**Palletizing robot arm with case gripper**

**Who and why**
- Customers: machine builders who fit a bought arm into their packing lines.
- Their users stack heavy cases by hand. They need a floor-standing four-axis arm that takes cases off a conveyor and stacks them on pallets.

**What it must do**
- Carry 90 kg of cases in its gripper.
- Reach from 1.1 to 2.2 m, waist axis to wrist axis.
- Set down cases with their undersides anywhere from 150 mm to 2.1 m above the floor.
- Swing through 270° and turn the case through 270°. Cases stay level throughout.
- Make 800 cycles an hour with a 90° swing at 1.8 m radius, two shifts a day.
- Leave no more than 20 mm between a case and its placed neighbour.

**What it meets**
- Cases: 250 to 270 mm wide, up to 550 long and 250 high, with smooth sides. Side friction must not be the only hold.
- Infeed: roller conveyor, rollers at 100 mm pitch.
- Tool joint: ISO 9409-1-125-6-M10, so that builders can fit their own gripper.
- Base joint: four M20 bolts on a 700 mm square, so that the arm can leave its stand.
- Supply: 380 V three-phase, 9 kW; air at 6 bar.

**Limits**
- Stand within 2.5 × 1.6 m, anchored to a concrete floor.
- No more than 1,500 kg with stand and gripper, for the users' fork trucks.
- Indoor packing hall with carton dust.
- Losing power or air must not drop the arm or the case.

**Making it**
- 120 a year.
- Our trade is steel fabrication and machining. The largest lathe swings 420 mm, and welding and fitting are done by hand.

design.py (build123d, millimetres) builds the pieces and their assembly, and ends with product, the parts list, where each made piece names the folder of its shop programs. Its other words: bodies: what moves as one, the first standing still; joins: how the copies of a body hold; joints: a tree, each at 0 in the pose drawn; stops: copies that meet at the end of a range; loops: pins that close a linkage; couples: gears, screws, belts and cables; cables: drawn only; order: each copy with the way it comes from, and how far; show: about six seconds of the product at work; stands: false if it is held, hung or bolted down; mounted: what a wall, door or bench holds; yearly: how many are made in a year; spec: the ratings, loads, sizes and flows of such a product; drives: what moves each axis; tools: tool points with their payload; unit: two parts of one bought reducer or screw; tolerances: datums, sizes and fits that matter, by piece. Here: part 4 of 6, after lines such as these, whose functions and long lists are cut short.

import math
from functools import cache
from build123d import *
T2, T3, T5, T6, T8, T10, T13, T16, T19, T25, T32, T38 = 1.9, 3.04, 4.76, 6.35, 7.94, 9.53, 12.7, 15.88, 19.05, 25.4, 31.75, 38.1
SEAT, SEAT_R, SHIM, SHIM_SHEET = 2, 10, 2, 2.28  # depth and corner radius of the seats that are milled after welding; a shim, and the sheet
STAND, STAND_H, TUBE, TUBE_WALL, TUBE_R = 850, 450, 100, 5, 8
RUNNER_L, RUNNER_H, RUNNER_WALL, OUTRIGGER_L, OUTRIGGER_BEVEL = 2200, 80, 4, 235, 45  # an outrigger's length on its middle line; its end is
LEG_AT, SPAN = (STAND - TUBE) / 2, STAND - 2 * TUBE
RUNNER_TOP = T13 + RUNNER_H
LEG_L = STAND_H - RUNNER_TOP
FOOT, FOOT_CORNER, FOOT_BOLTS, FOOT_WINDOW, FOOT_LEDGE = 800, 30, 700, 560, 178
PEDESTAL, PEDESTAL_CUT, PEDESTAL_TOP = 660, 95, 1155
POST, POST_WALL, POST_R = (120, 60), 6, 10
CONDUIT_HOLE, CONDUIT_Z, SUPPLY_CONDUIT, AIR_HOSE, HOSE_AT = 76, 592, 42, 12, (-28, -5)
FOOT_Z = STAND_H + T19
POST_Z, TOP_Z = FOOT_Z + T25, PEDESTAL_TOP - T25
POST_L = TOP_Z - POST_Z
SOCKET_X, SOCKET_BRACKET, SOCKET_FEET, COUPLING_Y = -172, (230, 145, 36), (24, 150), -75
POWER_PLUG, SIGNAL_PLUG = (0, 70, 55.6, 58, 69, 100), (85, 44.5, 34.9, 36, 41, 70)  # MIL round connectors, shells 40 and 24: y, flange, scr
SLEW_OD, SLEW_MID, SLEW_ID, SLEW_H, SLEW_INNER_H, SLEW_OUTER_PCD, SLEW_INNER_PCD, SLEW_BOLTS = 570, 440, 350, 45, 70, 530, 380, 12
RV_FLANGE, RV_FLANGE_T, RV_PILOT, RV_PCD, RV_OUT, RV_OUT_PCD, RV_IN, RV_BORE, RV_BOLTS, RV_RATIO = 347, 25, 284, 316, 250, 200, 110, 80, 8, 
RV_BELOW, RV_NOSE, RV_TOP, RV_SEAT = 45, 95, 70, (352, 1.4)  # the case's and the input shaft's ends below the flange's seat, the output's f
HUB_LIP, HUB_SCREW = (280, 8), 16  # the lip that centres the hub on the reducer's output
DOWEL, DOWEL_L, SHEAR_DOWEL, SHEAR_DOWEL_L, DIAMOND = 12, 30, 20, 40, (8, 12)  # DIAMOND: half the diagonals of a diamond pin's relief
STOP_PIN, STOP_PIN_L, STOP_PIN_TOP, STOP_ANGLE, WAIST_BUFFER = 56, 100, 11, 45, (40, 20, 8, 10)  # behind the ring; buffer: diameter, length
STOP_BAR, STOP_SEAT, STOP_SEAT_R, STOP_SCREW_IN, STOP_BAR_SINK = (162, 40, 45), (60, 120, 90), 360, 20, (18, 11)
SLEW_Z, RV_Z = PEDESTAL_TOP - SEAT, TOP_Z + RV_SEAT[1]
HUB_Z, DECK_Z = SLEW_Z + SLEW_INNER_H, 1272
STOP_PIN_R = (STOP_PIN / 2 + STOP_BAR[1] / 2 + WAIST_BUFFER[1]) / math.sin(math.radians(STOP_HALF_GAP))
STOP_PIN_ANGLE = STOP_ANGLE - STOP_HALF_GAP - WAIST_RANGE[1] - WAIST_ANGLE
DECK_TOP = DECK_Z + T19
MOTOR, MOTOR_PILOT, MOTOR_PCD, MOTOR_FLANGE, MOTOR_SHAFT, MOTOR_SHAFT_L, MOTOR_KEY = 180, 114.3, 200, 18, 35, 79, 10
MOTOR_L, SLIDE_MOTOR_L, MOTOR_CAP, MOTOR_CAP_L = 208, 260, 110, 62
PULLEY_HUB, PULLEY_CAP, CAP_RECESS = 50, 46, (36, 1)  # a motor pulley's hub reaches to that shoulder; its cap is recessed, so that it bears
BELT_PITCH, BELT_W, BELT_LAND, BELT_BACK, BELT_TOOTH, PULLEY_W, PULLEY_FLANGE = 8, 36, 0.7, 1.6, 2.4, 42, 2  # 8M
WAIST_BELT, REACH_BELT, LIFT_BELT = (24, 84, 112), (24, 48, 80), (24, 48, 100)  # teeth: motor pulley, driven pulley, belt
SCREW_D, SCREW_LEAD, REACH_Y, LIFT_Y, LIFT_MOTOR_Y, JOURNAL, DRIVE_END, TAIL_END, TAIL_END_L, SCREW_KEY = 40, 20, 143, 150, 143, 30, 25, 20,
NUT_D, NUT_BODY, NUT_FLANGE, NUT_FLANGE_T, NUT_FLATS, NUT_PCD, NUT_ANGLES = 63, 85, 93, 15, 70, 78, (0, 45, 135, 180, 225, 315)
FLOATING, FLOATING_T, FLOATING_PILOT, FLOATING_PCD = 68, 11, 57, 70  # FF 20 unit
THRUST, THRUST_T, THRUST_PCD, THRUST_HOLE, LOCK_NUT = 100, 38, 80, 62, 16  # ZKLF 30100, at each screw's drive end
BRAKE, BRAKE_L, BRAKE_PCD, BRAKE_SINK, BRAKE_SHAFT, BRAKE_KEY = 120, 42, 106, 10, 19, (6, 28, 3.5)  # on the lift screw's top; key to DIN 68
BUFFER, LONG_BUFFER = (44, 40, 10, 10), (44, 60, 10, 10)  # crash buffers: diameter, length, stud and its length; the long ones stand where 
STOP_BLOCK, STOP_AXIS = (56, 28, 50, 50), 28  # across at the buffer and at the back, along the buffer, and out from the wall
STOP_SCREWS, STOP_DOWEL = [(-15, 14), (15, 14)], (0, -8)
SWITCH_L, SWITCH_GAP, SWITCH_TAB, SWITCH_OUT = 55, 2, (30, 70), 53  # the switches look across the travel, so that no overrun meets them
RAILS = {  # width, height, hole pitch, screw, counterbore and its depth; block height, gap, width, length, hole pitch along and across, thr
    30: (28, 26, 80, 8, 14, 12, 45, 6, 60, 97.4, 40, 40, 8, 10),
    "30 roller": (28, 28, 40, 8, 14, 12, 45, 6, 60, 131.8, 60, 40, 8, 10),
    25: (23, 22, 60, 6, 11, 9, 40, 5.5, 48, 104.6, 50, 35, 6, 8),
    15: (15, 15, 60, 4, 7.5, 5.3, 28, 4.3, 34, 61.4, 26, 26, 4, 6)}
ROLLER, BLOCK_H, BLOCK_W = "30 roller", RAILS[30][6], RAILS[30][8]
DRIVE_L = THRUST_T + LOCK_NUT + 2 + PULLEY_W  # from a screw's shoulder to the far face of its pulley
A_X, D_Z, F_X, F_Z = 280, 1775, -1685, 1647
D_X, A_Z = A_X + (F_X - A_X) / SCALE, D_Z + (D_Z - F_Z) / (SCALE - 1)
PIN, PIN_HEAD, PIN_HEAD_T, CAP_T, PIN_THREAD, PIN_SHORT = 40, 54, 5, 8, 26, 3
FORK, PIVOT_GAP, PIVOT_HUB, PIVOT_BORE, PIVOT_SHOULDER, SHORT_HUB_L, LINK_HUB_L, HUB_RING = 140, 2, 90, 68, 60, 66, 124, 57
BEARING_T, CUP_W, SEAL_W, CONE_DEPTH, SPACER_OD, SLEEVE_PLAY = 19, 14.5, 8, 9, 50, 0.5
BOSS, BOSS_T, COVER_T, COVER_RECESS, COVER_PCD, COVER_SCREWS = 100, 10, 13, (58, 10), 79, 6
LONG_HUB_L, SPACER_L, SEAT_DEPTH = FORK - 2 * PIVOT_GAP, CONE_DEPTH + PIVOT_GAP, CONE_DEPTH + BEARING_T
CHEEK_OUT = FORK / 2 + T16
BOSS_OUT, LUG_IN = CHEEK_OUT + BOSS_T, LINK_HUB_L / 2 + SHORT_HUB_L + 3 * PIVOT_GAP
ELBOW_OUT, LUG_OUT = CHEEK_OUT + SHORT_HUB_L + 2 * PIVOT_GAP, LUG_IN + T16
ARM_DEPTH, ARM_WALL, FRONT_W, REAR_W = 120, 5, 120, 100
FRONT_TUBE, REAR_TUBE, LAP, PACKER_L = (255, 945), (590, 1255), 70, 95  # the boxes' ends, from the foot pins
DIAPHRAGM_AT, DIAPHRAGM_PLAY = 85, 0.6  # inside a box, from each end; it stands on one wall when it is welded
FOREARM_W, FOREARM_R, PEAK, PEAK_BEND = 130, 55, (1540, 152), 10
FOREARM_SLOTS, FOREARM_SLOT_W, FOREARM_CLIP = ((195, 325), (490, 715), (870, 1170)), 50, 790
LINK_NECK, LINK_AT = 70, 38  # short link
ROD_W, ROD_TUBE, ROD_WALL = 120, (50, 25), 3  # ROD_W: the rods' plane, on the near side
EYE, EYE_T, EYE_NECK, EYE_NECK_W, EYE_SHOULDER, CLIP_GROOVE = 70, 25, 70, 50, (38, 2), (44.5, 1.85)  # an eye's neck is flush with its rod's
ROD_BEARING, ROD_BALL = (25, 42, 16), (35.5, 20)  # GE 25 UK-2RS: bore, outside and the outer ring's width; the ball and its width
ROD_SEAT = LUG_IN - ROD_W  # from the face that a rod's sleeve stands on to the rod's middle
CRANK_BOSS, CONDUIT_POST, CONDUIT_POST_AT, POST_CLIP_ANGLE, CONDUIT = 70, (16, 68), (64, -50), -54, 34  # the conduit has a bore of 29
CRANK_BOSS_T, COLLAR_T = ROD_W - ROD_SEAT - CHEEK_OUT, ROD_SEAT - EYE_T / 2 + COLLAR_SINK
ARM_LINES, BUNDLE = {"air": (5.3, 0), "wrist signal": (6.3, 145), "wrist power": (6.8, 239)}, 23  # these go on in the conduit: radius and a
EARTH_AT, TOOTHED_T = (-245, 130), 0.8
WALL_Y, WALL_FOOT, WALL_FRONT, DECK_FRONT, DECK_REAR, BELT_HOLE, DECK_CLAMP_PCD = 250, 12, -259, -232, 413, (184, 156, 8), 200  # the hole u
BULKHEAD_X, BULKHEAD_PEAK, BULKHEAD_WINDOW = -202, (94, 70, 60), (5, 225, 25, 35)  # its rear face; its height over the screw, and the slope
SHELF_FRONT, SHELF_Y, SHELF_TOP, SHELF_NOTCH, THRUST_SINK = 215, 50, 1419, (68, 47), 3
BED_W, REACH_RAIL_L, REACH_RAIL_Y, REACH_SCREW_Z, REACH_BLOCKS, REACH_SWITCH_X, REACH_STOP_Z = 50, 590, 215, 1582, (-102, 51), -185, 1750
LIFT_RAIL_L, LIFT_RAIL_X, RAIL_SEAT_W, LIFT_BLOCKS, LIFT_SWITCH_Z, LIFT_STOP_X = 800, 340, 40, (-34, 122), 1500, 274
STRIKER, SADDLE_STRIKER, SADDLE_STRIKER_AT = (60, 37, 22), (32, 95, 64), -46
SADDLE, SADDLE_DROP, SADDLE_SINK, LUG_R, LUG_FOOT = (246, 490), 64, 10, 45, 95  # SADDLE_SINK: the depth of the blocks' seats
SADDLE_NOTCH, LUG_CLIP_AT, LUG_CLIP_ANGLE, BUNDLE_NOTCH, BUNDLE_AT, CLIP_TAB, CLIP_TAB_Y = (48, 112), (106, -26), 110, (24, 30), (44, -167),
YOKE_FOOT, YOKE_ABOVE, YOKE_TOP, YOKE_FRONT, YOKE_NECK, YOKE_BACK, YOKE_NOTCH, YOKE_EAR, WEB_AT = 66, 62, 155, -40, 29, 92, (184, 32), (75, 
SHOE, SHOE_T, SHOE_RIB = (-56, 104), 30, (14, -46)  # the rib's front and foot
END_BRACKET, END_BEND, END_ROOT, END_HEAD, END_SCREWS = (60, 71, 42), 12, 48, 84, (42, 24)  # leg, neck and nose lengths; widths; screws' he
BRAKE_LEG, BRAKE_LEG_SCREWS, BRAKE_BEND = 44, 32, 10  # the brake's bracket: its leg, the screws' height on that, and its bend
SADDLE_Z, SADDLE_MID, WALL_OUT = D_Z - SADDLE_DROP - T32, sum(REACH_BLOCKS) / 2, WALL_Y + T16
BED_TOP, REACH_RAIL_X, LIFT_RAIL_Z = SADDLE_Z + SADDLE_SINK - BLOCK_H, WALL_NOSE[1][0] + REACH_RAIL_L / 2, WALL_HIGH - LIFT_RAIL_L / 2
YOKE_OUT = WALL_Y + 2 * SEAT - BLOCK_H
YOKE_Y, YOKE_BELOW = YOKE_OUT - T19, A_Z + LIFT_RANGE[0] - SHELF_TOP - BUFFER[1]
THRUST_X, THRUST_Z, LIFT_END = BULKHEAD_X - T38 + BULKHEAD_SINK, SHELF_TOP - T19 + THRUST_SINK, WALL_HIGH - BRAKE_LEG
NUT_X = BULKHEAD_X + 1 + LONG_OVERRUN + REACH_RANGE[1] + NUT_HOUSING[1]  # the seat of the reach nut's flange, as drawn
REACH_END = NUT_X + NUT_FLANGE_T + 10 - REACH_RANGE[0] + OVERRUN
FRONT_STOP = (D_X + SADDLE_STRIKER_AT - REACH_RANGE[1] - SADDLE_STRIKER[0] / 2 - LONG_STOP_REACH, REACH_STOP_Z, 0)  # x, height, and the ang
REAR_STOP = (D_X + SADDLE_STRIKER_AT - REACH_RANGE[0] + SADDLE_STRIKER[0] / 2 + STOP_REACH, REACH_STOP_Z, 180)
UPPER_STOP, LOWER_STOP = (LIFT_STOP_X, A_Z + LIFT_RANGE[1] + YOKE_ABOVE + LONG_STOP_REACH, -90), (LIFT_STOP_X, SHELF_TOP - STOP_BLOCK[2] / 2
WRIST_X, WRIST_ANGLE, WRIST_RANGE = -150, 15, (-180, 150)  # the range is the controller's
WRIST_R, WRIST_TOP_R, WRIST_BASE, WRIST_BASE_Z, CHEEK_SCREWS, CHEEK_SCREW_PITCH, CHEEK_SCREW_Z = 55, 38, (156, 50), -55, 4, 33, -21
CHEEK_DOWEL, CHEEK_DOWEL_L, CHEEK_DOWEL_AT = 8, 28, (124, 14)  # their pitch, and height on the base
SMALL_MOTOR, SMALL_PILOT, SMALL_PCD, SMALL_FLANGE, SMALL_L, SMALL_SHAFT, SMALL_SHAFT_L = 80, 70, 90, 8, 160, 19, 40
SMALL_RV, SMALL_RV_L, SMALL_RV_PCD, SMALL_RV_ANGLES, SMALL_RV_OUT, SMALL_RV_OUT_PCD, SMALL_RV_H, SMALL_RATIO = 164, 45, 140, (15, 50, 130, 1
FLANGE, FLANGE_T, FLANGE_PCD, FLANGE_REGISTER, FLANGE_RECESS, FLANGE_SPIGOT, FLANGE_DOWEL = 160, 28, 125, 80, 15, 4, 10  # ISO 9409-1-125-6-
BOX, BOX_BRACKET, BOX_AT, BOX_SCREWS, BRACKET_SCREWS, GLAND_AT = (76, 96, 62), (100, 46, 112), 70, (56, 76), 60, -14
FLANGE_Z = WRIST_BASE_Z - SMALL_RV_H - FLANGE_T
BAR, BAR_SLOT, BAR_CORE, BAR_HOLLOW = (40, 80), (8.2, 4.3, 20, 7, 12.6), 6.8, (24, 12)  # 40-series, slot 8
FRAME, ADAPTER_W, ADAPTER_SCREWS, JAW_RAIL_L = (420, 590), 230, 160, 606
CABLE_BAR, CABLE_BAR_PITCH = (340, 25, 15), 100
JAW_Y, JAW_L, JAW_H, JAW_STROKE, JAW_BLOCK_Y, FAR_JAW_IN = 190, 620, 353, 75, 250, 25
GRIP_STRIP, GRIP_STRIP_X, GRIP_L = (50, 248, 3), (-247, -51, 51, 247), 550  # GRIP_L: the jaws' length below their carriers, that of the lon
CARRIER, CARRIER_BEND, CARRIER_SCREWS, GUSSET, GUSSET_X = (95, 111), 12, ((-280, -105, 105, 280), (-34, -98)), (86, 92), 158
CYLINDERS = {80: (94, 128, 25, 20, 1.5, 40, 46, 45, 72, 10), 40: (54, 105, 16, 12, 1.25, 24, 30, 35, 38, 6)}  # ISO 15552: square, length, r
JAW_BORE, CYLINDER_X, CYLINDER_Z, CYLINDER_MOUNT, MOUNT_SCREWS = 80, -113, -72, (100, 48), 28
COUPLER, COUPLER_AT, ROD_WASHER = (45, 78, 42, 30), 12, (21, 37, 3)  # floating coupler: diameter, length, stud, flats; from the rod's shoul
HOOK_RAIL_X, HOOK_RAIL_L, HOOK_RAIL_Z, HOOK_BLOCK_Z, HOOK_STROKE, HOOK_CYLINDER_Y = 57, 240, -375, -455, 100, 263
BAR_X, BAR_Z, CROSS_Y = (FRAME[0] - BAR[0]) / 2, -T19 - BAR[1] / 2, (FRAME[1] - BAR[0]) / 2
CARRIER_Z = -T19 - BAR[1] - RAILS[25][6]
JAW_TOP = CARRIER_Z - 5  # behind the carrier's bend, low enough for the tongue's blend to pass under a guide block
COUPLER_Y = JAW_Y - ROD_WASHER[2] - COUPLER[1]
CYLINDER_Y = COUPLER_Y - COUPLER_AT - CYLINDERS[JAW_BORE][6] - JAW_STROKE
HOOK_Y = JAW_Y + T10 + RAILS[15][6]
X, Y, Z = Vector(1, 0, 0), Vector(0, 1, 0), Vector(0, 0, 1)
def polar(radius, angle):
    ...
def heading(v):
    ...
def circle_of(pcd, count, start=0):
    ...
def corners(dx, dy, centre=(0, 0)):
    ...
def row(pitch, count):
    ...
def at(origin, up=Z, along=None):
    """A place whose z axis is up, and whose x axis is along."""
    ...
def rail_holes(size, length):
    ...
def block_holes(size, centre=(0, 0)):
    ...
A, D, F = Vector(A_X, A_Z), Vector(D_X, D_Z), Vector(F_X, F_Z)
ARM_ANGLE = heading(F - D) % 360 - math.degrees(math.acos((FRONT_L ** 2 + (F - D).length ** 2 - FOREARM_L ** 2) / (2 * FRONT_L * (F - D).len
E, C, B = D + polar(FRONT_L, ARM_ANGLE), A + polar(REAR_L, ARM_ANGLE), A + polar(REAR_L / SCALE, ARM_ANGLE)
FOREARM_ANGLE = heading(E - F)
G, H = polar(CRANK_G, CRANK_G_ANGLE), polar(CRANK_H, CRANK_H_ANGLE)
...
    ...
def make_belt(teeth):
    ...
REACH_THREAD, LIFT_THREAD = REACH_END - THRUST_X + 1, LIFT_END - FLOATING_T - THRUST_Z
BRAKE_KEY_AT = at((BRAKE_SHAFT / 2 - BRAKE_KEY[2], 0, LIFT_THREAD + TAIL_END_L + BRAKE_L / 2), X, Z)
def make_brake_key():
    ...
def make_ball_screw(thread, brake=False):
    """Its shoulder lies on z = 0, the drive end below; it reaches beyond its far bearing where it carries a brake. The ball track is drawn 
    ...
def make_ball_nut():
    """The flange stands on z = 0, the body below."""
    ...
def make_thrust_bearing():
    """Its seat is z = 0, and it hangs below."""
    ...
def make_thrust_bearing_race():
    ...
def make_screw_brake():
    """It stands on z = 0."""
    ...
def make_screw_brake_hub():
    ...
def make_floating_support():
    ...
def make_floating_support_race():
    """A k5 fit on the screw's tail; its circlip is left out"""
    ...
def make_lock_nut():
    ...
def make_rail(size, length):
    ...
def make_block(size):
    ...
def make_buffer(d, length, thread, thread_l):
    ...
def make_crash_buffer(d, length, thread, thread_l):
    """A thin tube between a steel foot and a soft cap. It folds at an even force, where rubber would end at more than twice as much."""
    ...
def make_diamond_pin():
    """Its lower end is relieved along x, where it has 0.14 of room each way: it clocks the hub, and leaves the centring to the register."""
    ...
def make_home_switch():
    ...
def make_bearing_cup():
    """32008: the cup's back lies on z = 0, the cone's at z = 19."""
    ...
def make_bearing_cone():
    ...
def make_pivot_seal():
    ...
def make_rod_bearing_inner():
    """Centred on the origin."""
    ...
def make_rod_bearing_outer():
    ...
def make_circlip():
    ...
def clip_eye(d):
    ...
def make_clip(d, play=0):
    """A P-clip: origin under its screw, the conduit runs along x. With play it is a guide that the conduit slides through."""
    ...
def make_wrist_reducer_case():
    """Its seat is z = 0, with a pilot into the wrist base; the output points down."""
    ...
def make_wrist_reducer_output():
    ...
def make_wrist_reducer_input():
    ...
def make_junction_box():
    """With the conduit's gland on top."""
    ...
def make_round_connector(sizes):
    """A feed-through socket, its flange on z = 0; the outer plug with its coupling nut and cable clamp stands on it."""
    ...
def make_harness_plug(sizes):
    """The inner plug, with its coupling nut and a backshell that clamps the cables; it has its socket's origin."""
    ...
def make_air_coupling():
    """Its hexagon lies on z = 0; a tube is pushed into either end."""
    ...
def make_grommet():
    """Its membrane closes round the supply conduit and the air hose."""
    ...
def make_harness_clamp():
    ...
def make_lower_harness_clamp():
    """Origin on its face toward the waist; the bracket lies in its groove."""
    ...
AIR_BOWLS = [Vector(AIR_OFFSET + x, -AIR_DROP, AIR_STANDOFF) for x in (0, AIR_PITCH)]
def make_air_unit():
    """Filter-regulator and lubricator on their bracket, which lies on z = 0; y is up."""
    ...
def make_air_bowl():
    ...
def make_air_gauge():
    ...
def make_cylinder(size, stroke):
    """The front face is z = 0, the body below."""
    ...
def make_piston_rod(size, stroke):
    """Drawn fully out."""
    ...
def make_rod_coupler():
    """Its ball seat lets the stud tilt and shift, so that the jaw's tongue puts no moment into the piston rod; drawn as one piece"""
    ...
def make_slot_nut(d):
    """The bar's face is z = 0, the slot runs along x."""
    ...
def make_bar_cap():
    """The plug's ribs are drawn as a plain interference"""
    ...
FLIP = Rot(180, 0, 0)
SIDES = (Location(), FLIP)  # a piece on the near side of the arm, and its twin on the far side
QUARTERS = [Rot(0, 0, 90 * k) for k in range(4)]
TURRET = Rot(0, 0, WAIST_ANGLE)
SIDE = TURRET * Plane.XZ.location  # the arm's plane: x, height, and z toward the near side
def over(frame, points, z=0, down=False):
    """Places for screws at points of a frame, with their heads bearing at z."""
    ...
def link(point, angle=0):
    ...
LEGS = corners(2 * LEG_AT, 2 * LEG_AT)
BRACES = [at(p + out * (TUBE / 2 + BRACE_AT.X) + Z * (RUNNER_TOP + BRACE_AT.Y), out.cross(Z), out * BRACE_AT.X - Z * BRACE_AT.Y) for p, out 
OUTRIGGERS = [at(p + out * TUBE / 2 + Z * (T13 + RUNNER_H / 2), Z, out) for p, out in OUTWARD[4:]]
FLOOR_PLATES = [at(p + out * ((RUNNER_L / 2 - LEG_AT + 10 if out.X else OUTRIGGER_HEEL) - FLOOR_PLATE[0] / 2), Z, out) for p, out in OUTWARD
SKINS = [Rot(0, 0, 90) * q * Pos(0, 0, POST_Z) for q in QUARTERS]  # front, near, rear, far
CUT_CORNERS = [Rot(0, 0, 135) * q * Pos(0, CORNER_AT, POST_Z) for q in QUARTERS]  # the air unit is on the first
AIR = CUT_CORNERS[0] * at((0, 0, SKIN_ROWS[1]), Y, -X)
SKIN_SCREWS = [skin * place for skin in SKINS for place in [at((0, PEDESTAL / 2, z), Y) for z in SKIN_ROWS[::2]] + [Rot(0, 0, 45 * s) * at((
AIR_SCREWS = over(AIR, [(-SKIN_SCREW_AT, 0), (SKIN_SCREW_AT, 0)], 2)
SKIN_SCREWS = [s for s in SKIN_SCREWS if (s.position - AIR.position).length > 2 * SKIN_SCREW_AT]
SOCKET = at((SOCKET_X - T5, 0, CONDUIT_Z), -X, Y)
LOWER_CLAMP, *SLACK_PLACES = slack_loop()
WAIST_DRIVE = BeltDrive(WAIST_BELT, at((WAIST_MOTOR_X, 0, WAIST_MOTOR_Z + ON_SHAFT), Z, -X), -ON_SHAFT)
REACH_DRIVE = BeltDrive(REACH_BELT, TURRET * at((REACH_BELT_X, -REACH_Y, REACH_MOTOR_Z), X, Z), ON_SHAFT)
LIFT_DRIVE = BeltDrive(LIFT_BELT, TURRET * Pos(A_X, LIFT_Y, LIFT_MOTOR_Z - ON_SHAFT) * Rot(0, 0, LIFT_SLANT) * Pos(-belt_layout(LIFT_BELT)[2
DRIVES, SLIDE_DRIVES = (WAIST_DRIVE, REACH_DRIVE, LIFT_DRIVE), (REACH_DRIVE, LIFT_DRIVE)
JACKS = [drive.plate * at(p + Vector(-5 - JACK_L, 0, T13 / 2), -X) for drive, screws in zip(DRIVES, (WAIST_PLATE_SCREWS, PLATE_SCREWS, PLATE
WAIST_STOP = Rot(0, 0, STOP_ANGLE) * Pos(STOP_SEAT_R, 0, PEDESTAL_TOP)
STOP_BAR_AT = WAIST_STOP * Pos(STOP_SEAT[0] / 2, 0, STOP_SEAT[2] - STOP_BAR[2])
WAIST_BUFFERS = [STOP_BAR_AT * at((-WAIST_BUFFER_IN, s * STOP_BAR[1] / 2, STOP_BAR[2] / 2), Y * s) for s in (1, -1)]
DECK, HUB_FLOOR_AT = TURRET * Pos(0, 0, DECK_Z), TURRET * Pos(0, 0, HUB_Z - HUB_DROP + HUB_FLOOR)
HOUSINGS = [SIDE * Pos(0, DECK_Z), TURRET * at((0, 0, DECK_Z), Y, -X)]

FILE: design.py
COVER_BRACKETS = [half * place for half, hand in zip(HOUSINGS, (1, -1)) for place in cover_fixings(hand)]
BEDS = [TURRET * Pos(REACH_RAIL_X, 0, BED_TOP - T19) * turn * Pos(0, WALL_Y - BED_W / 2) for turn in (Rot(0, 0, 180), Location())]
REACH_RAILS = [TURRET * Pos(REACH_RAIL_X, s * REACH_RAIL_Y, BED_TOP) for s in (-1, 1)]
LIFT_RAILS = [TURRET * at((LIFT_RAIL_X, s * (WALL_Y + SEAT), LIFT_RAIL_Z), Y * -s, Z) for s in (-1, 1)]
BLOCKS = [rail * Pos(D_X - REACH_RAIL_X + x, 0) for rail in REACH_RAILS for x in REACH_BLOCKS] + [rail * Pos(A_Z - LIFT_RAIL_Z + z, 0) for rail in LIFT_RAILS for z in LIFT_BLOCKS]
THRUST_ENDS = [TURRET * at((THRUST_X, -REACH_Y, REACH_SCREW_Z), X, Z), TURRET * Pos(A_X, LIFT_Y, THRUST_Z)]

END_BRACKET_AT, BRAKE_BRACKET_AT = TURRET * at((REACH_END + T8, -REACH_Y, REACH_SCREW_Z), -X, -Z), TURRET * Pos(A_X, LIFT_Y, LIFT_END)
FAR_ENDS, BRAKE_AT = [END_BRACKET_AT * FLIP, BRAKE_BRACKET_AT * FLIP], BRAKE_BRACKET_AT * Pos(0, 0, T8)
BALL_SCREWS = [drive.large * Pos(0, 0, DRIVE_L - PULLEY_W / 2) for drive in SLIDE_DRIVES]
NUTS = [TURRET * at((NUT_X, -REACH_Y, REACH_SCREW_Z), X, Z), TURRET * Pos(A_X, LIFT_Y, A_Z + YOKE_ABOVE)]
WALL_STOPS = [SIDE * at((x, z, s * WALL_Y), Z * -s, polar(1, facing + 90 * s))  # y faces the carriage
              for (x, z, facing), s in [*[(stop, s) for stop in (FRONT_STOP, UPPER_STOP, REAR_STOP) for s in (1, -1)], (LOWER_STOP, 1)]]
BUFFERS = [block * at((0, STOP_BLOCK[2] / 2, STOP_AXIS), Y) for block in WALL_STOPS] + [TURRET * Pos(LIFT_STOP_X, WALL_Y - STOP_AXIS, SHELF_TOP)]
STRIKERS = [TURRET * Pos(LIFT_STOP_X, 0, A_Z + z) * Rot(0, 0, turn) * Pos(0, YOKE_OUT) for z in (YOKE_ABOVE - STRIKER[2], -YOKE_BELOW) for turn in (180, 0)]
SWITCHES = [TURRET * Pos(REACH_SWITCH_X, WALL_Y - BED_W - SWITCH_OUT, SADDLE_Z - SWITCH_GAP - SWITCH_L),
            TURRET * at((A_X + YOKE_FRONT - SWITCH_GAP - SWITCH_L, WALL_Y - SWITCH_OUT, LIFT_SWITCH_Z), X, -Z)]
SADDLE_AT = TURRET * Pos(D_X, 0, SADDLE_Z)
CLIP_TAB_AT = TURRET * at((BUNDLE_AT[0] - clip_eye(BUNDLE).Z - T6, CLIP_TAB_Y, SADDLE_Z), X, Y)

# arms
FRONT, REAR, FOREARM = link(D, ARM_ANGLE), link(A, ARM_ANGLE), link(F, FOREARM_ANGLE)
FRONT_HEAD, REAR_HEAD, SHORT_LINK = link(E, ARM_ANGLE + 180), link(C, ARM_ANGLE + 180), link(D, FOREARM_ANGLE)
SHORT_AT, ELBOW_AT = LINK_HUB_L / 2 + 2 * PIVOT_GAP + SHORT_HUB_L / 2, CHEEK_OUT + PIVOT_GAP + SHORT_HUB_L / 2
HUBS = [*[(link(p), LONG_HUB_L) for p in (A, B, C, E, F)], (link(D), LINK_HUB_L), *[(link(D) * side * Pos(0, 0, SHORT_AT), SHORT_HUB_L) for side in SIDES], (link(E) * Pos(0, 0, ELBOW_AT), SHORT_HUB_L)]
HUB_FACES = [hub * side * Pos(0, 0, length / 2) for hub, length in HUBS for side in SIDES]
BOSSES = [link(p) * side * Pos(0, 0, CHEEK_OUT) for p in (A, B, C, F) for side in SIDES] + [link(E) * FLIP * Pos(0, 0, CHEEK_OUT)]
CAPS = [link(p) * FLIP * Pos(0, 0, BOSS_OUT) for p in (A, B, C, F, E)] + [link(D) * FLIP * Pos(0, 0, LUG_OUT)]
ELBOW_COVER = link(E) * Pos(0, 0, ELBOW_AT + SHORT_HUB_L / 2)
LOWER_ROD, UPPER_ROD = link((D + E) / 2 + H, ARM_ANGLE) * Pos(0, 0, ROD_W), link((E + F) / 2 + G, FOREARM_ANGLE) * Pos(0, 0, ROD_W)
EYES = [link(p, angle) * Pos(0, 0, ROD_W) * side * Pos(0, 0, -EYE_T / 2) for p, angle, side in (
    (D + H, ARM_ANGLE, FLIP), (E + H, ARM_ANGLE + 180, Location()), (E + G, FOREARM_ANGLE + 180, Location()), (F + G, FOREARM_ANGLE, Location()))]
ROD_BEARINGS = [eye * Pos(0, 0, ROD_BALL[1] / 2) for eye in EYES]
POST_AT = link(E + Vector(*CONDUIT_POST_AT)) * Pos(0, 0, ROD_W - ROD_SEAT)
CLIPS = [CLIP_TAB_AT * Pos(0, CLIP_TAB[0] / 2 - CLIP_TAB[1], T6) * Rot(0, 0, 180), link(D + Vector(*LUG_CLIP_AT), LUG_CLIP_ANGLE) * Pos(0, 0, LUG_OUT),
         POST_AT * Pos(0, 0, CONDUIT_POST[1]) * Rot(0, 0, POST_CLIP_ANGLE), FOREARM * on_back(FOREARM_CLIP)]  # under the saddle, on its lug, at the elbow, on the forearm


def box_ends(arm, ends):
    """The two ends of an arm's box, with x pointing into it."""
    return [arm * Pos(ends[0], 0), arm * Pos(ends[1], 0) * Rot(0, 0, 180)]


# wrist and gripper
WRIST = TURRET * Pos(F_X + WRIST_X, 0, F_Z + WRIST_BASE_Z)
WRIST_MOTOR = WRIST * Pos(0, 0, WRIST_BASE[1]) * Rot(0, 180, 0)
WRIST_OUT = WRIST * Rot(0, 0, WRIST_ANGLE)
WRIST_FRONT = WRIST * Pos(-WRIST_BASE[0] / 2, 0)
JUNCTION = WRIST_FRONT * Pos(-BOX_AT, 0, T5)
GRIP = WRIST_OUT * Pos(0, 0, FLANGE_Z - WRIST_BASE_Z)
JAW_SIDES = [GRIP, GRIP * Rot(0, 0, 180)]  # far, near
JAWS = [GRIP * Pos(0, -FAR_JAW_IN), JAW_SIDES[1]]
JAW_RAILS = [GRIP * at((s * BAR_X, 0, BAR_Z - BAR[1] / 2), -Z, Y) for s in (-1, 1)]
JAW_RAIL_HOLES = [(x, 0) for x in rail_holes(25, JAW_RAIL_L)]
JAW_CYLINDERS, JAW_RODS = ([frame * at((CYLINDER_X, CYLINDER_Y, CYLINDER_Z), Y, -X) for frame in frames] for frames in (JAW_SIDES, JAWS))
TONGUES = [jaw * at((CYLINDER_X, JAW_Y, CYLINDER_Z), Y) for jaw in JAWS]  # where a coupler's stud enters its jaw
CABLE_BAR_AT = GRIP * Pos(0, -CROSS_Y, -T19)
HOOK_RAILS = [JAWS[0] * at((s * HOOK_RAIL_X, JAW_Y + T10, HOOK_RAIL_Z), Y, Z) for s in (-1, 1)]
HOOKS = JAWS[0] * at((0, HOOK_Y, HOOK_BLOCK_Z), -Y, X)
HOOK_CYLINDER = JAWS[0] * at((0, HOOK_CYLINDER_Y, CARRIER_Z - T8 - CYLINDERS[40][1] - HOOK_STROKE), -Z)

if __name__ == "__main__":
    def each(piece, places):
        return [place * piece for place in places]

    assembly = Compound(children=[
        *each(make_runner(), [Pos(0, s * LEG_AT, T13 + RUNNER_H / 2) for s in (-1, 1)]),  # Runner
        *each(make_cross_rail(), [at((s * LEG_AT, 0, T13 + RUNNER_H / 2), Z, Y) for s in (-1, 1)]),  # Cross rail
        *each(make_outrigger(), OUTRIGGERS),  # Outrigger
        *each(make_outrigger_cap(), [place * OUTRIGGER_END for place in OUTRIGGERS]),  # Outrigger cap
        *each(make_leg(), [at(p + Z * (RUNNER_TOP + LEG_L / 2), X, Z) for p in LEGS]),  # Leg
        *each(make_top_rail(), [QUARTERS[k] * Pos(0, -LEG_AT, STAND_H - TUBE / 2) for k in (0, 2, 3, 1)]),  # Top rail
        *each(make_brace(), BRACES),  # Brace
        *each(make_floor_plate(), FLOOR_PLATES),  # Floor plate
        *each(make_leg_pad(), [Pos(p) for p in LEGS]),  # Leg pad
        Pos(0, 0, STAND_H) * make_stand_seat(),  # Stand seat-1
        Pos(0, 0, FOOT_Z) * make_foot_plate(),  # Foot plate-1
        *each(make_washer(21, 37, 3), over(Location(), corners(FOOT_BOLTS, FOOT_BOLTS), POST_Z)),  # Foot washer
        *each(make_hex_bolt(20, 50), over(Location(), corners(FOOT_BOLTS, FOOT_BOLTS), POST_Z + 3)),  # Foot bolt
        *each(make_post(), [corner * Pos(0, -T2 - POST[1] / 2) for corner in CUT_CORNERS]),  # Post
        Pos(0, 0, TOP_Z) * make_top_plate(),  # Top plate-1
        *each(make_skin_tab(), [skin * at((0, PEDESTAL / 2 - T2, z), -Y, X * s) for z, s in ((0, 1), (POST_L, -1)) for skin in SKINS]),  # Skin tab
        SKINS[0] * make_entry_skin(),  # Entry skin-1
        *each(make_skin(), SKINS[1:]),  # Skin
        *each(make_button_screw(6, 12), SKIN_SCREWS),  # Skin screw
        SKINS[0] * at((0, PEDESTAL / 2, CONDUIT_Z - POST_Z), Y) * make_grommet(),  # Grommet-1
        Pos(0, 0, FOOT_Z - T2) * make_floor_cover(),  # Floor cover-1
        *each(make_button_screw(6, 12), over(Location(), FLOOR_HOLES, FOOT_Z - T2, down=True)),  # Floor cover screw
        Pos(SOCKET_X, 0, POST_Z) * make_clamp_bracket(),  # Clamp bracket-1
        LOWER_CLAMP * make_lower_harness_clamp(),  # Lower harness clamp-1
        Pos(SOCKET_X, 0, POST_Z + T6) * make_socket_bracket(),  # Socket bracket-1
        *each(make_cap_screw(6, 20), over(Pos(SOCKET_X - SOCKET_FEET[0], 0), [(0, y) for y in row(SOCKET_FEET[1], 2)], POST_Z + T6 + T5)),  # Socket bracket screw
        Pos(*EARTH_AT, POST_Z) * make_washer(8.4, 15, TOOTHED_T),  # Toothed washer-1
        Pos(*EARTH_AT, POST_Z + TOOTHED_T) * make_cap_screw(8, 20),  # Earth stud-1
        SOCKET * Pos(POWER_PLUG[0], 0) * make_round_connector(POWER_PLUG),  # Power connector-1
        SOCKET * Pos(SIGNAL_PLUG[0], 0) * make_round_connector(SIGNAL_PLUG),  # Signal connector-1
        SOCKET * Pos(POWER_PLUG[0], 0) * make_harness_plug(POWER_PLUG),  # Power harness plug-1
        SOCKET * Pos(SIGNAL_PLUG[0], 0) * make_harness_plug(SIGNAL_PLUG),  # Signal harness plug-1
        *each(make_cap_screw(4, 10), over(SOCKET, SOCKET_HOLES, 3)),  # Connector screw
        SOCKET * Pos(COUPLING_Y, 0) * make_air_coupling(),  # Air coupling-1
        SOCKET * Pos(COUPLING_Y, 0, -T5) * FLIP * make_thin_nut(20, 30, 10),  # Coupling nut-1
        AIR * make_air_unit(),  # Air unit-1
        *each(make_air_bowl(), [AIR * at(p - Y * 22, Y) for p in AIR_BOWLS]),  # Air bowl
        AIR * Pos(AIR_BOWLS[0] + Z * 27) * make_air_gauge(),  # Air gauge-1
        *each(make_button_screw(6, 12), AIR_SCREWS),  # Air unit screw
        Pos(0, 0, RV_Z) * make_waist_reducer_case(),  # Waist reducer case-1
        TURRET * Pos(0, 0, RV_Z) * make_waist_reducer_output(),  # Waist reducer output-1
        WAIST_DRIVE.large * Pos(0, 0, RV_NOSE - PULLEY_W / 2) * make_waist_reducer_input(),  # Waist reducer input-1
        *each(make_cap_screw(12, 45), over(Location(), RV_HOLES, RV_Z - RV_FLANGE_T, down=True)),  # Waist reducer screw
        WAIST_DRIVE.large * make_pulley(WAIST_BELT[1], RV_IN, MOTOR_KEY),  # Waist reducer pulley-1
        WAIST_DRIVE.belt * make_belt(WAIST_BELT),  # Waist belt-1
        WAIST_DRIVE.motor * make_motor(MOTOR_L),  # Waist motor-1
        WAIST_DRIVE.rotor * make_motor_rotor(MOTOR_L),  # Waist rotor-1
        WAIST_DRIVE.plate * make_waist_motor_plate(),  # Waist motor plate-1
        *each(make_waist_motor_post(), over(WAIST_DRIVE.plate, WAIST_PLATE_SCREWS, -WAIST_POST_L)),  # Waist motor post
        *each(make_cap_screw(10, 30), over(WAIST_DRIVE.plate, WAIST_PLATE_SCREWS, T13)),  # Waist post screw
        *each(make_jack_screw(), JACKS),  # Jack screw
        *each(make_cap_screw(12, 30), [s for drive in DRIVES for s in over(drive.motor, MOTOR_HOLES, -MOTOR_FLANGE, down=True)]),  # Motor screw
        Pos(0, 0, SLEW_Z) * make_slewing_outer_ring(),  # Slewing bearing outer ring-1
        TURRET * Pos(0, 0, SLEW_Z) * make_slewing_inner_ring(),  # Slewing bearing inner ring-1
        *each(make_cap_screw(12, 55), over(Location(), SLEW_OUTER_HOLES, SLEW_Z + SLEW_H - 13)),  # Slewing bearing screw
        WAIST_STOP * make_stop_seat(),  # Stop seat-1
        STOP_BAR_AT * make_stop_bar(),  # Stop bar-1
        STOP_BAR_AT * Pos(-STOP_SCREW_IN, 0, STOP_BAR[2] - STOP_BAR_SINK[1]) * make_cap_screw(10, 50),  # Stop bar screw-1
        *each(make_buffer(*WAIST_BUFFER), WAIST_BUFFERS),  # Waist buffer
        *each(make_stop_block(), WALL_STOPS),  # Stop block
        *each(make_dowel(SHEAR_DOWEL, SHEAR_DOWEL_L), [block * Pos(*STOP_DOWEL, -T16) for block in WALL_STOPS]),  # Stop dowel
        *each(make_hex_bolt(10, 35), [s for block in WALL_STOPS for s in over(block, STOP_SCREWS, -T16, down=True)]),  # Stop block screw
        *each(make_crash_buffer(*LONG_BUFFER), BUFFERS[:4]),  # Long buffer
        *each(make_crash_buffer(*BUFFER), BUFFERS[4:]),  # Buffer
        TURRET * Pos(0, 0, RV_Z + RV_TOP) * make_hub_shim(),  # Hub shim-1
        TURRET * Pos(0, 0, HUB_Z) * make_waist_hub(),  # Waist hub-1
        HUB_FLOOR_AT * make_centre_tube(),  # Centre tube-1
        *each(make_cap_screw(HUB_SCREW, 45), over(HUB_FLOOR_AT, RV_OUT_HOLES)),  # Hub screw
        HUB_FLOOR_AT * Pos(HUB_DOWEL - Z * SHEAR_DOWEL_L) * Rot(0, 0, heading(HUB_DOWEL)) * make_diamond_pin(),  # Hub dowel-1
        *each(make_dowel(DOWEL, DOWEL_L), over(DECK, DOWEL_HOLES, SEAT + 12 - DOWEL_L)),  # Deck dowel
        DECK * make_deck(),  # Deck-1
        *each(make_cap_screw(12, 90), over(DECK, SLEW_INNER_HOLES, T19)),  # Deck screw
        DECK * make_harness_clamp(),  # Harness clamp-1
        DECK * Pos(polar(STOP_PIN_R, STOP_PIN_ANGLE) + Z * (T19 + STOP_PIN_TOP)) * make_stop_pin(),  # Stop pin-1
        DECK * at((0, -WALL_OUT, 0), Y, -X) * make_near_turret_wall(),  # Near turret wall-1
        SIDE * Pos(0, DECK_Z, -WALL_OUT) * make_far_turret_wall(),  # Far turret wall-1
        DECK * at((BULKHEAD_X, 0, 0), -X, -Y) * make_bulkhead(),  # Bulkhead-1
        DECK * at((DECK_REAR, 0, 0), X, Y) * make_rear_plate(),  # Rear plate-1
        *each(make_rail_bed(), BEDS),  # Rail bed
        THRUST_ENDS[1] * Pos(0, 0, -THRUST_SINK) * make_shelf(),  # Shelf-1
        SIDE * Pos(SHELF_FRONT, DECK_TOP, -SHELF_Y - T5 - T10) * make_shelf_rib(),  # Shelf rib-1
        *each(make_cover_bracket(), COVER_BRACKETS),  # Cover bracket
        HOUSINGS[0] * make_near_housing(),  # Near housing-1
        HOUSINGS[1] * make_far_housing(),  # Far housing-1
        *each(make_washer(6.4, 24, 1.6), [place * COVER_SCREW for place in COVER_BRACKETS]),  # Housing washer
        *each(make_button_screw(6, 12), [place * COVER_SCREW * Pos(0, 0, 1.6) for place in COVER_BRACKETS]),  # Housing screw
        *each(make_rail(ROLLER, REACH_RAIL_L), REACH_RAILS),  # Reach rail
        *each(make_rail(30, LIFT_RAIL_L), LIFT_RAILS),  # Lift rail
        *each(make_cap_screw(8, 30), [s for rail in REACH_RAILS for s in over(rail, [(x, 0) for x in rail_holes(ROLLER, REACH_RAIL_L)], RAILS[ROLLER][1] - RAILS[ROLLER][5])]),  # Reach rail screw
        *each(make_cap_screw(8, 25), [s for rail in LIFT_RAILS for s in over(rail, [(x, 0) for x in rail_holes(30, LIFT_RAIL_L)], RAILS[30][1] - RAILS[30][5])]),  # Lift rail screw
        *each(make_block(ROLLER), BLOCKS[:4]),  # Reach block
        *each(make_block(30), BLOCKS[4:]),  # Lift block
        *each(make_cap_screw(8, 30), [s for block in BLOCKS[:4] for s in over(block, block_holes(ROLLER), BLOCK_H + T32 - SADDLE_SINK)]),  # Saddle screw
        *each(make_cap_screw(8, 25), [s for block in BLOCKS[4:] for s in over(block, block_holes(30), BLOCK_H + T19 - SEAT)]),  # Block screw
        *each(make_thrust_bearing(), THRUST_ENDS),  # Thrust bearing
        *each(make_thrust_bearing_race(), THRUST_ENDS),  # Thrust bearing race
        *each(make_cap_screw(8, 50), [s for end in THRUST_ENDS for s in over(end, THRUST_HOLES, -THRUST_T, down=True)]),  # Thrust bearing screw
        *each(make_lock_nut(), [end * Pos(0, 0, -THRUST_T - LOCK_NUT) for end in THRUST_ENDS]),  # Lock nut
        BALL_SCREWS[0] * make_ball_screw(REACH_THREAD),  # Reach ball screw-1
        BALL_SCREWS[1] * make_ball_screw(LIFT_THREAD, brake=True),  # Lift ball screw-1
        BRAKE_BRACKET_AT * make_brake_bracket(),  # Brake bracket-1
        *each(make_cap_screw(8, 25), [BRAKE_BRACKET_AT * at((s, WALL_OUT - LIFT_Y, BRAKE_LEG_SCREWS), Y) for s in row(END_SCREWS[1], 2)]),  # Brake bracket screw with thread lock

        BALL_SCREWS[1] * BRAKE_KEY_AT * make_brake_key(),  # Brake key-1
        BRAKE_AT * make_screw_brake(),  # Screw brake-1
        BALL_SCREWS[1] * Pos(0, 0, LIFT_END + T8 - THRUST_Z) * make_screw_brake_hub(),  # Screw brake hub-1
        *each(make_cap_screw(6, 40), over(BRAKE_AT, BRAKE_HOLES, BRAKE_L - BRAKE_SINK)),  # Brake screw with thread lock
        NUTS[0] * make_ball_nut(),  # Reach ball nut-1
        NUTS[1] * make_ball_nut(),  # Lift ball nut-1
        *each(make_cap_screw(8, 30), [s for nut in NUTS for s in over(nut, NUT_HOLES, NUT_FLANGE_T)]),  # Ball nut screw
        END_BRACKET_AT * make_end_bracket(),  # End bracket-1
        *each(make_cap_screw(8, 25), [END_BRACKET_AT * at((s, WALL_OUT - REACH_Y, END_SCREWS[0]), Y) for s in row(END_SCREWS[1], 2)]),  # End bracket screw with thread lock
        *each(make_floating_support(), FAR_ENDS),  # Floating support
        *each(make_floating_support_race(), FAR_ENDS),  # Floating support race
        *each(make_cap_screw(6, 18), [s for end in FAR_ENDS for s in over(end, FLOATING_HOLES, FLOATING_T)]),  # Floating support screw
        *each(make_switch_tab(), SWITCHES),  # Switch tab
        *each(make_home_switch(), SWITCHES),  # Home switch
        *each(make_thin_nut(12, 17, 4), [switch * Pos(0, 0, T10) for switch in SWITCHES]),  # Switch nut
        REACH_DRIVE.large * make_pulley(REACH_BELT[1], DRIVE_END, SCREW_KEY),  # Screw pulley-1
        LIFT_DRIVE.large * make_pulley(LIFT_BELT[1], DRIVE_END, SCREW_KEY, flanges=(-1,)),  # Lift screw pulley-1
        *each(make_motor_pulley(WAIST_BELT[0]), [WAIST_DRIVE.pulley, REACH_DRIVE.pulley]),  # Motor pulley
        LIFT_DRIVE.pulley * make_motor_pulley(LIFT_BELT[0], flanges=(1,)),  # Lift motor pulley-1
        *each(make_pulley_cap(), [drive.cap for drive in DRIVES]),  # Pulley cap
        *each(make_sunk_screw(30), [drive.cap * Pos(0, 0, CAP_T + CAP_RECESS[1]) for drive in DRIVES]),  # Pulley screw with thread lock
        REACH_DRIVE.belt * make_belt(REACH_BELT),  # Reach belt-1
        LIFT_DRIVE.belt * make_belt(LIFT_BELT),  # Lift belt-1
        REACH_DRIVE.motor * make_motor(SLIDE_MOTOR_L),  # Reach motor-1
        REACH_DRIVE.rotor * make_motor_rotor(SLIDE_MOTOR_L),  # Reach rotor-1
        LIFT_DRIVE.motor * make_motor(SLIDE_MOTOR_L),  # Lift motor-1
        LIFT_DRIVE.rotor * make_motor_rotor(SLIDE_MOTOR_L),  # Lift rotor-1
        *each(make_motor_plate(), [drive.plate for drive in SLIDE_DRIVES]),  # Motor plate
        *each(make_cap_screw(10, 25), over(REACH_DRIVE.plate, PLATE_SCREWS, down=True)),  # Motor plate screw
        *each(make_lift_motor_post(), over(LIFT_DRIVE.plate, PLATE_SCREWS, -LIFT_POST_L)),  # Lift motor post
        *each(make_cap_screw(10, 30), over(LIFT_DRIVE.plate, PLATE_SCREWS, T13)),  # Lift post screw
        SADDLE_AT * make_saddle(),  # Saddle-1
        link(D) * Pos(0, 0, LUG_IN) * make_crank_lug(),  # Crank lug-1
        link(D) * Pos(0, 0, -LUG_OUT) * make_saddle_lug(),  # Saddle lug-1
        NUTS[0] * make_nut_housing(),  # Nut housing-1
        *each(make_saddle_striker(), over(SADDLE_AT, [(SADDLE_STRIKER_AT, y) for y in row(SADDLE[1] - SADDLE_STRIKER[1], 2)], T32)),  # Saddle striker
        CLIP_TAB_AT * make_clip_tab(),  # Clip tab-1
        TURRET * at((A_X + YOKE_BACK, 0, A_Z), X, Y) * make_yoke_plate(),  # Yoke plate-1
        link(A) * Pos(0, 0, YOKE_Y) * make_near_yoke_side(),  # Near yoke side-1
        link(A) * Rot(0, 180, 0) * Pos(0, 0, YOKE_Y) * make_far_yoke_side(),  # Far yoke side-1
        link(A) * Pos(0, 0, YOKE_OUT - SEAT - SHIM) * make_block_shim(),  # Block shim-1
        *each(make_yoke_web(), [link(A) * Pos(0, 0, w) for w in (WEB_AT, -WEB_AT - T25)]),  # Yoke web
        *each(make_striker(), STRIKERS),  # Striker
        NUTS[1] * Pos(0, 0, -SHOE_T) * make_nut_shoe(),  # Nut shoe-1
        link(A) * Pos(0, 0, -SHOE[1] - T16) * make_shoe_rib(),  # Shoe rib-1
        *each(make_long_hub(), [hub for hub, _ in HUBS[:5]]),  # Long hub
        HUBS[5][0] * make_link_hub(),  # Link hub-1
        *each(make_short_hub(), [hub for hub, _ in HUBS[6:8]]),  # Short hub
        HUBS[8][0] * make_elbow_hub(),  # Elbow hub-1
        *each(make_bearing_cup(), [face * Pos(0, 0, -SEAT_DEPTH) for face in HUB_FACES]),  # Pivot bearing cup
        *each(make_bearing_cone(), [face * Pos(0, 0, -SEAT_DEPTH) for face in HUB_FACES]),  # Pivot bearing cone
        *each(make_pivot_seal(), [face * Pos(0, 0, -SEAL_W) for face in HUB_FACES]),  # Pivot seal
        *each(make_pivot_spacer(), [face * Pos(0, 0, -CONE_DEPTH) for face in HUB_FACES]),  # Pivot spacer
        *each(make_long_sleeve(), [face * Pos(0, 0, SEAT_DEPTH - LONG_HUB_L) for face in HUB_FACES[:10:2]]),  # Long sleeve
        HUB_FACES[10] * Pos(0, 0, SEAT_DEPTH - LINK_HUB_L) * make_link_sleeve(),  # Link sleeve-1
        *each(make_short_sleeve(), [face * Pos(0, 0, SEAT_DEPTH - SHORT_HUB_L) for face in HUB_FACES[12::2]]),  # Short sleeve
        *each(make_cheek_boss(), BOSSES),  # Cheek boss
        *each(make_pivot_pin(), [link(p) * Pos(0, 0, BOSS_OUT) for p in (A, B, C, F)]),  # Pivot pin
        link(E) * Pos(0, 0, ELBOW_OUT) * make_elbow_pin(),  # Elbow pin-1
        link(D) * Pos(0, 0, LUG_OUT) * make_saddle_pin(),  # Saddle pin-1
        *each(make_pin_cap(), CAPS),  # Pin cap
        *each(make_sunk_screw(30), [cap * Pos(0, 0, CAP_T) for cap in CAPS]),  # Pin screw with thread lock
        FRONT * Pos(FRONT_TUBE[0], 0) * make_front_arm_box(),  # Front arm box-1
        *each(make_front_diaphragm(), [end * at((DIAPHRAGM_AT, -DIAPHRAGM_PLAY / 2, 0), X, Y) for end in box_ends(FRONT, FRONT_TUBE)]),  # Front diaphragm
        *each(make_front_box_end(), [end * at((0, 0, 0), -X, Y) for end in box_ends(FRONT, FRONT_TUBE)]),  # Front box end
        *each(make_front_packer(), [end * side * Pos(0, 0, FRONT_W / 2) for end in box_ends(FRONT, FRONT_TUBE) for side in SIDES]),  # Front packer
        *each(make_front_foot_cheek(), [FRONT * side * Pos(0, 0, FORK / 2) for side in SIDES]),  # Front foot cheek
        *each(make_front_head_cheek(), [FRONT_HEAD * side * Pos(0, 0, FORK / 2) for side in SIDES]),  # Front head cheek
        REAR * Pos(REAR_TUBE[0], 0) * make_rear_arm_box(),  # Rear arm box-1
        *each(make_rear_diaphragm(), [end * at((DIAPHRAGM_AT, -DIAPHRAGM_PLAY / 2, 0), X, Y) for end in box_ends(REAR, REAR_TUBE)]),  # Rear diaphragm
        *each(make_rear_box_end(), [end * at((0, 0, 0), -X, Y) for end in box_ends(REAR, REAR_TUBE)]),  # Rear box end
        *each(make_rear_packer(), [end * side * Pos(0, 0, REAR_W / 2) for end in box_ends(REAR, REAR_TUBE) for side in SIDES]),  # Rear packer
        *each(make_rear_foot_cheek(), [REAR * side * Pos(0, 0, FORK / 2) for side in SIDES]),  # Rear foot cheek
        *each(make_rear_head_cheek(), [REAR_HEAD * side * Pos(0, 0, FORK / 2) for side in SIDES]),  # Rear head cheek
        *each(make_link_plate(), [SHORT_LINK * side * Pos(0, 0, LINK_AT) for side in SIDES]),  # Link plate
        *each(make_forearm_side(), [FOREARM * Pos(0, 0, w) for w in (FOREARM_W / 2 - T5, -FOREARM_W / 2)]),  # Forearm side
        FOREARM * make_forearm_back(),  # Forearm back-1
        FOREARM * at((0, -FOREARM_R, 0), Y, X) * make_forearm_belly(),  # Forearm belly-1
        link(E) * Pos(0, 0, ROD_W - ROD_SEAT - T16) * make_elbow_plate(),  # Elbow plate-1
        ELBOW_COVER * make_elbow_cover(),  # Elbow cover-1
        *each(make_cap_screw(5, 20), over(ELBOW_COVER, circle_of(COVER_PCD, COVER_SCREWS), COVER_T)),  # Elbow cover screw
        LOWER_ROD * make_lower_rod(),  # Lower rod-1
        UPPER_ROD * make_upper_rod(),  # Upper rod-1
        *each(make_rod_eye(), EYES),  # Rod eye
        *each(make_rod_bearing_outer(), ROD_BEARINGS),  # Rod bearing outer ring
        *each(make_rod_bearing_inner(), ROD_BEARINGS),  # Rod bearing inner ring
        *each(make_circlip(), [bearing * Pos(0, 0, ROD_BEARING[2] / 2) for bearing in ROD_BEARINGS]),  # Circlip
        *each(make_rod_sleeve(), [eye * Pos(0, 0, -COLLAR_T) for eye in EYES]),  # Rod sleeve
        *each(make_rod_cap(), [eye * Pos(0, 0, ROD_BALL[1]) for eye in EYES]),  # Rod cap
        *each(make_sunk_screw(45), [eye * Pos(0, 0, ROD_BALL[1] + CAP_T) for eye in EYES]),  # Rod screw with thread lock
        POST_AT * make_conduit_post(),  # Conduit post-1
        CLIPS[0] * make_clip(BUNDLE),  # Bundle clip-1
        *each(make_clip(CONDUIT), CLIPS[1:3]),  # Conduit clip
        CLIPS[3] * make_clip(CONDUIT, play=4),  # Conduit guide-1
        *each(make_cap_screw(6, 12), [CLIPS[k] * Pos(0, 0, 3) for k in (0, 1, 3)]),  # Clip screw
        CLIPS[2] * Pos(0, 0, 3) * make_cap_screw(6, 80),  # Conduit post screw-1
        *each(make_wrist_cheek(), [link(F) * Pos(0, 0, w) for w in (FORK / 2, -CHEEK_OUT)]),  # Wrist cheek
        *each(make_crank_boss(), [link(F + G) * Pos(0, 0, w) for w in (CHEEK_OUT, -FORK / 2)]),  # Crank boss
        WRIST * make_wrist_base(),  # Wrist base-1
        *each(make_dowel(CHEEK_DOWEL, CHEEK_DOWEL_L), [s for w in (CHEEK_OUT - CHEEK_DOWEL_L, -CHEEK_OUT) for s in over(link(F), CHEEK_DOWELS, w)]),  # Cheek dowel
        *each(make_cap_screw(10, 30), [s for w in (CHEEK_OUT, -CHEEK_OUT) for s in over(link(F), CHEEK_HOLES, w, down=w < 0)]),  # Cheek screw
        WRIST * make_wrist_reducer_case(),  # Wrist reducer case-1
        WRIST_OUT * make_wrist_reducer_output(),  # Wrist reducer output-1
        WRIST * Rot(0, 0, 180) * make_wrist_reducer_input(),  # Wrist reducer input-1
        *each(make_cap_screw(8, 50), over(WRIST, SMALL_RV_HOLES, 9 - SMALL_RV_L, down=True)),  # Wrist reducer screw
        WRIST_MOTOR * make_wrist_motor(),  # Wrist motor-1
        WRIST_MOTOR * make_wrist_motor_rotor(),  # Wrist rotor-1
        *each(make_cap_screw(6, 20), over(WRIST_MOTOR, SMALL_HOLES, -SMALL_FLANGE, down=True)),  # Wrist motor screw
        WRIST_FRONT * make_box_bracket(),  # Box bracket-1
        *each(make_cap_screw(6, 12), [WRIST * at((-WRIST_BASE[0] / 2 - T5, y, CHEEK_SCREW_Z - WRIST_BASE_Z), -X) for y in row(BRACKET_SCREWS, 2)]),  # Box bracket screw
        JUNCTION * make_junction_box(),  # Junction box-1
        *each(make_cap_screw(4, 12), over(JUNCTION, corners(*BOX_SCREWS), 8)),  # Junction box screw
        GRIP * make_tool_flange(),  # Tool flange-1
        *each(make_cap_screw(8, 25), over(GRIP, SMALL_OUT_HOLES, FLANGE_RECESS, down=True)),  # Flange screw
        GRIP * make_centring_ring(),  # Centring ring-1
        GRIP * Pos(FLANGE_PIN - Z * 12) * make_dowel(FLANGE_DOWEL, DOWEL_L),  # Flange dowel-1
        GRIP * Pos(0, 0, -T19) * make_adapter_plate(),  # Adapter plate-1
        *each(make_cap_screw(10, 40), over(GRIP, FLANGE_HOLES, -T19, down=True)),  # Gripper screw
        *each(make_long_bar(), [GRIP * at((s * BAR_X, 0, BAR_Z), Y, -X) for s in (-1, 1)]),  # Long bar
        *each(make_cross_bar(), [GRIP * at((0, s * CROSS_Y, BAR_Z), X, Y) for s in (-1, 1)]),  # Cross bar
        *each(make_button_screw(8, 60), [GRIP * at((s * FRAME[0] / 2, p.X, p.Y), X * s) for s in (-1, 1) for p in corners(2 * CROSS_Y, BAR[0], (0, BAR_Z))]),  # Frame screw
        *each(make_bar_cap(), [GRIP * at((x, s * FRAME[1] / 2, BAR_Z), Y * s, X) for s in (-1, 1) for x in (-BAR_X, BAR_X)]),  # Bar cap
        CABLE_BAR_AT * make_cable_bar(),  # Cable bar-1
        *each(make_slot_nut(6), over(CABLE_BAR_AT, CABLE_BAR_HOLES)),  # Cable bar slot nut
        *each(make_cap_screw(6, 25), over(CABLE_BAR_AT, CABLE_BAR_HOLES, CABLE_BAR[2])),  # Cable bar screw
        *each(make_slot_nut(8), [place * Rot(0, 0, 90) for place in over(GRIP, corners(2 * BAR_X, ADAPTER_SCREWS), -T19)]),  # Adapter slot nut
        *each(make_cap_screw(8, 30), over(GRIP, corners(2 * BAR_X, ADAPTER_SCREWS))),  # Adapter screw
        *each(make_rail(25, JAW_RAIL_L), JAW_RAILS),  # Jaw rail
        *each(make_slot_nut(6), [s for rail in JAW_RAILS for s in over(rail, JAW_RAIL_HOLES)]),  # Rail slot nut
        *each(make_cap_screw(6, 25), [s for rail in JAW_RAILS for s in over(rail, JAW_RAIL_HOLES, RAILS[25][1] - RAILS[25][5])]),  # Jaw rail screw
        *each(make_block(25), [rail * Pos(y, 0) for y in (JAW_BLOCK_Y - FAR_JAW_IN, -JAW_BLOCK_Y) for rail in JAW_RAILS]),  # Jaw block
        JAWS[0] * make_hook_jaw_carrier(),  # Hook jaw carrier-1
        JAWS[1] * make_jaw_carrier(),  # Jaw carrier-1
        *each(make_gusset(), [jaw * at((x - T10 / 2, JAW_Y + T10 + T8, CARRIER_Z - T8), X, Y) for jaw in JAWS for x in (-GUSSET_X, GUSSET_X)]),  # Gusset
        *each(make_cap_screw(6, 14), [s for jaw in JAWS for s in over(jaw, JAW_BLOCK_HOLES, CARRIER_Z - T8, down=True)]),  # Carrier screw
        JAWS[0] * at((0, JAW_Y + T10, 0), -Y, X) * make_hook_jaw(),  # Hook jaw-1
        JAWS[1] * at((0, JAW_Y + T10, 0), -Y, X) * make_jaw(),  # Jaw-1
        *each(make_button_screw(8, 16), [jaw * at((p.X, JAW_Y + T10 + T8, p.Y), Y) for jaw in JAWS for p in JAW_HOLES]),  # Jaw screw with thread lock
        *each(make_grip_strip(), [jaw * at((x, JAW_Y, JAW_TOP - JAW_H + GRIP_STRIP[1] / 2 + 2), -Y, X) for jaw in JAWS for x in GRIP_STRIP_X]),  # Grip strip
        *each(make_cylinder(JAW_BORE, JAW_STROKE), JAW_CYLINDERS),  # Jaw cylinder
        *each(make_piston_rod(JAW_BORE, JAW_STROKE), JAW_RODS),  # Jaw piston rod
        *each(make_thin_nut(20, 30, 10), [tongue * Pos(0, 0, COUPLER_Y - JAW_Y - 10) for tongue in TONGUES]),  # Jaw rod nut
        *each(make_rod_coupler(), [tongue * Pos(0, 0, COUPLER_Y - JAW_Y) for tongue in TONGUES]),  # Rod coupler
        *each(make_washer(*ROD_WASHER), [tongue * Pos(0, 0, z) for tongue in TONGUES for z in (-ROD_WASHER[2], T10)]),  # Coupler washer
        *each(make_rod_lock_nut(), [tongue * Pos(0, 0, T10 + ROD_WASHER[2]) for tongue in TONGUES]),  # Coupler lock nut
        *each(make_cylinder_mount(), JAW_CYLINDERS),  # Cylinder mount
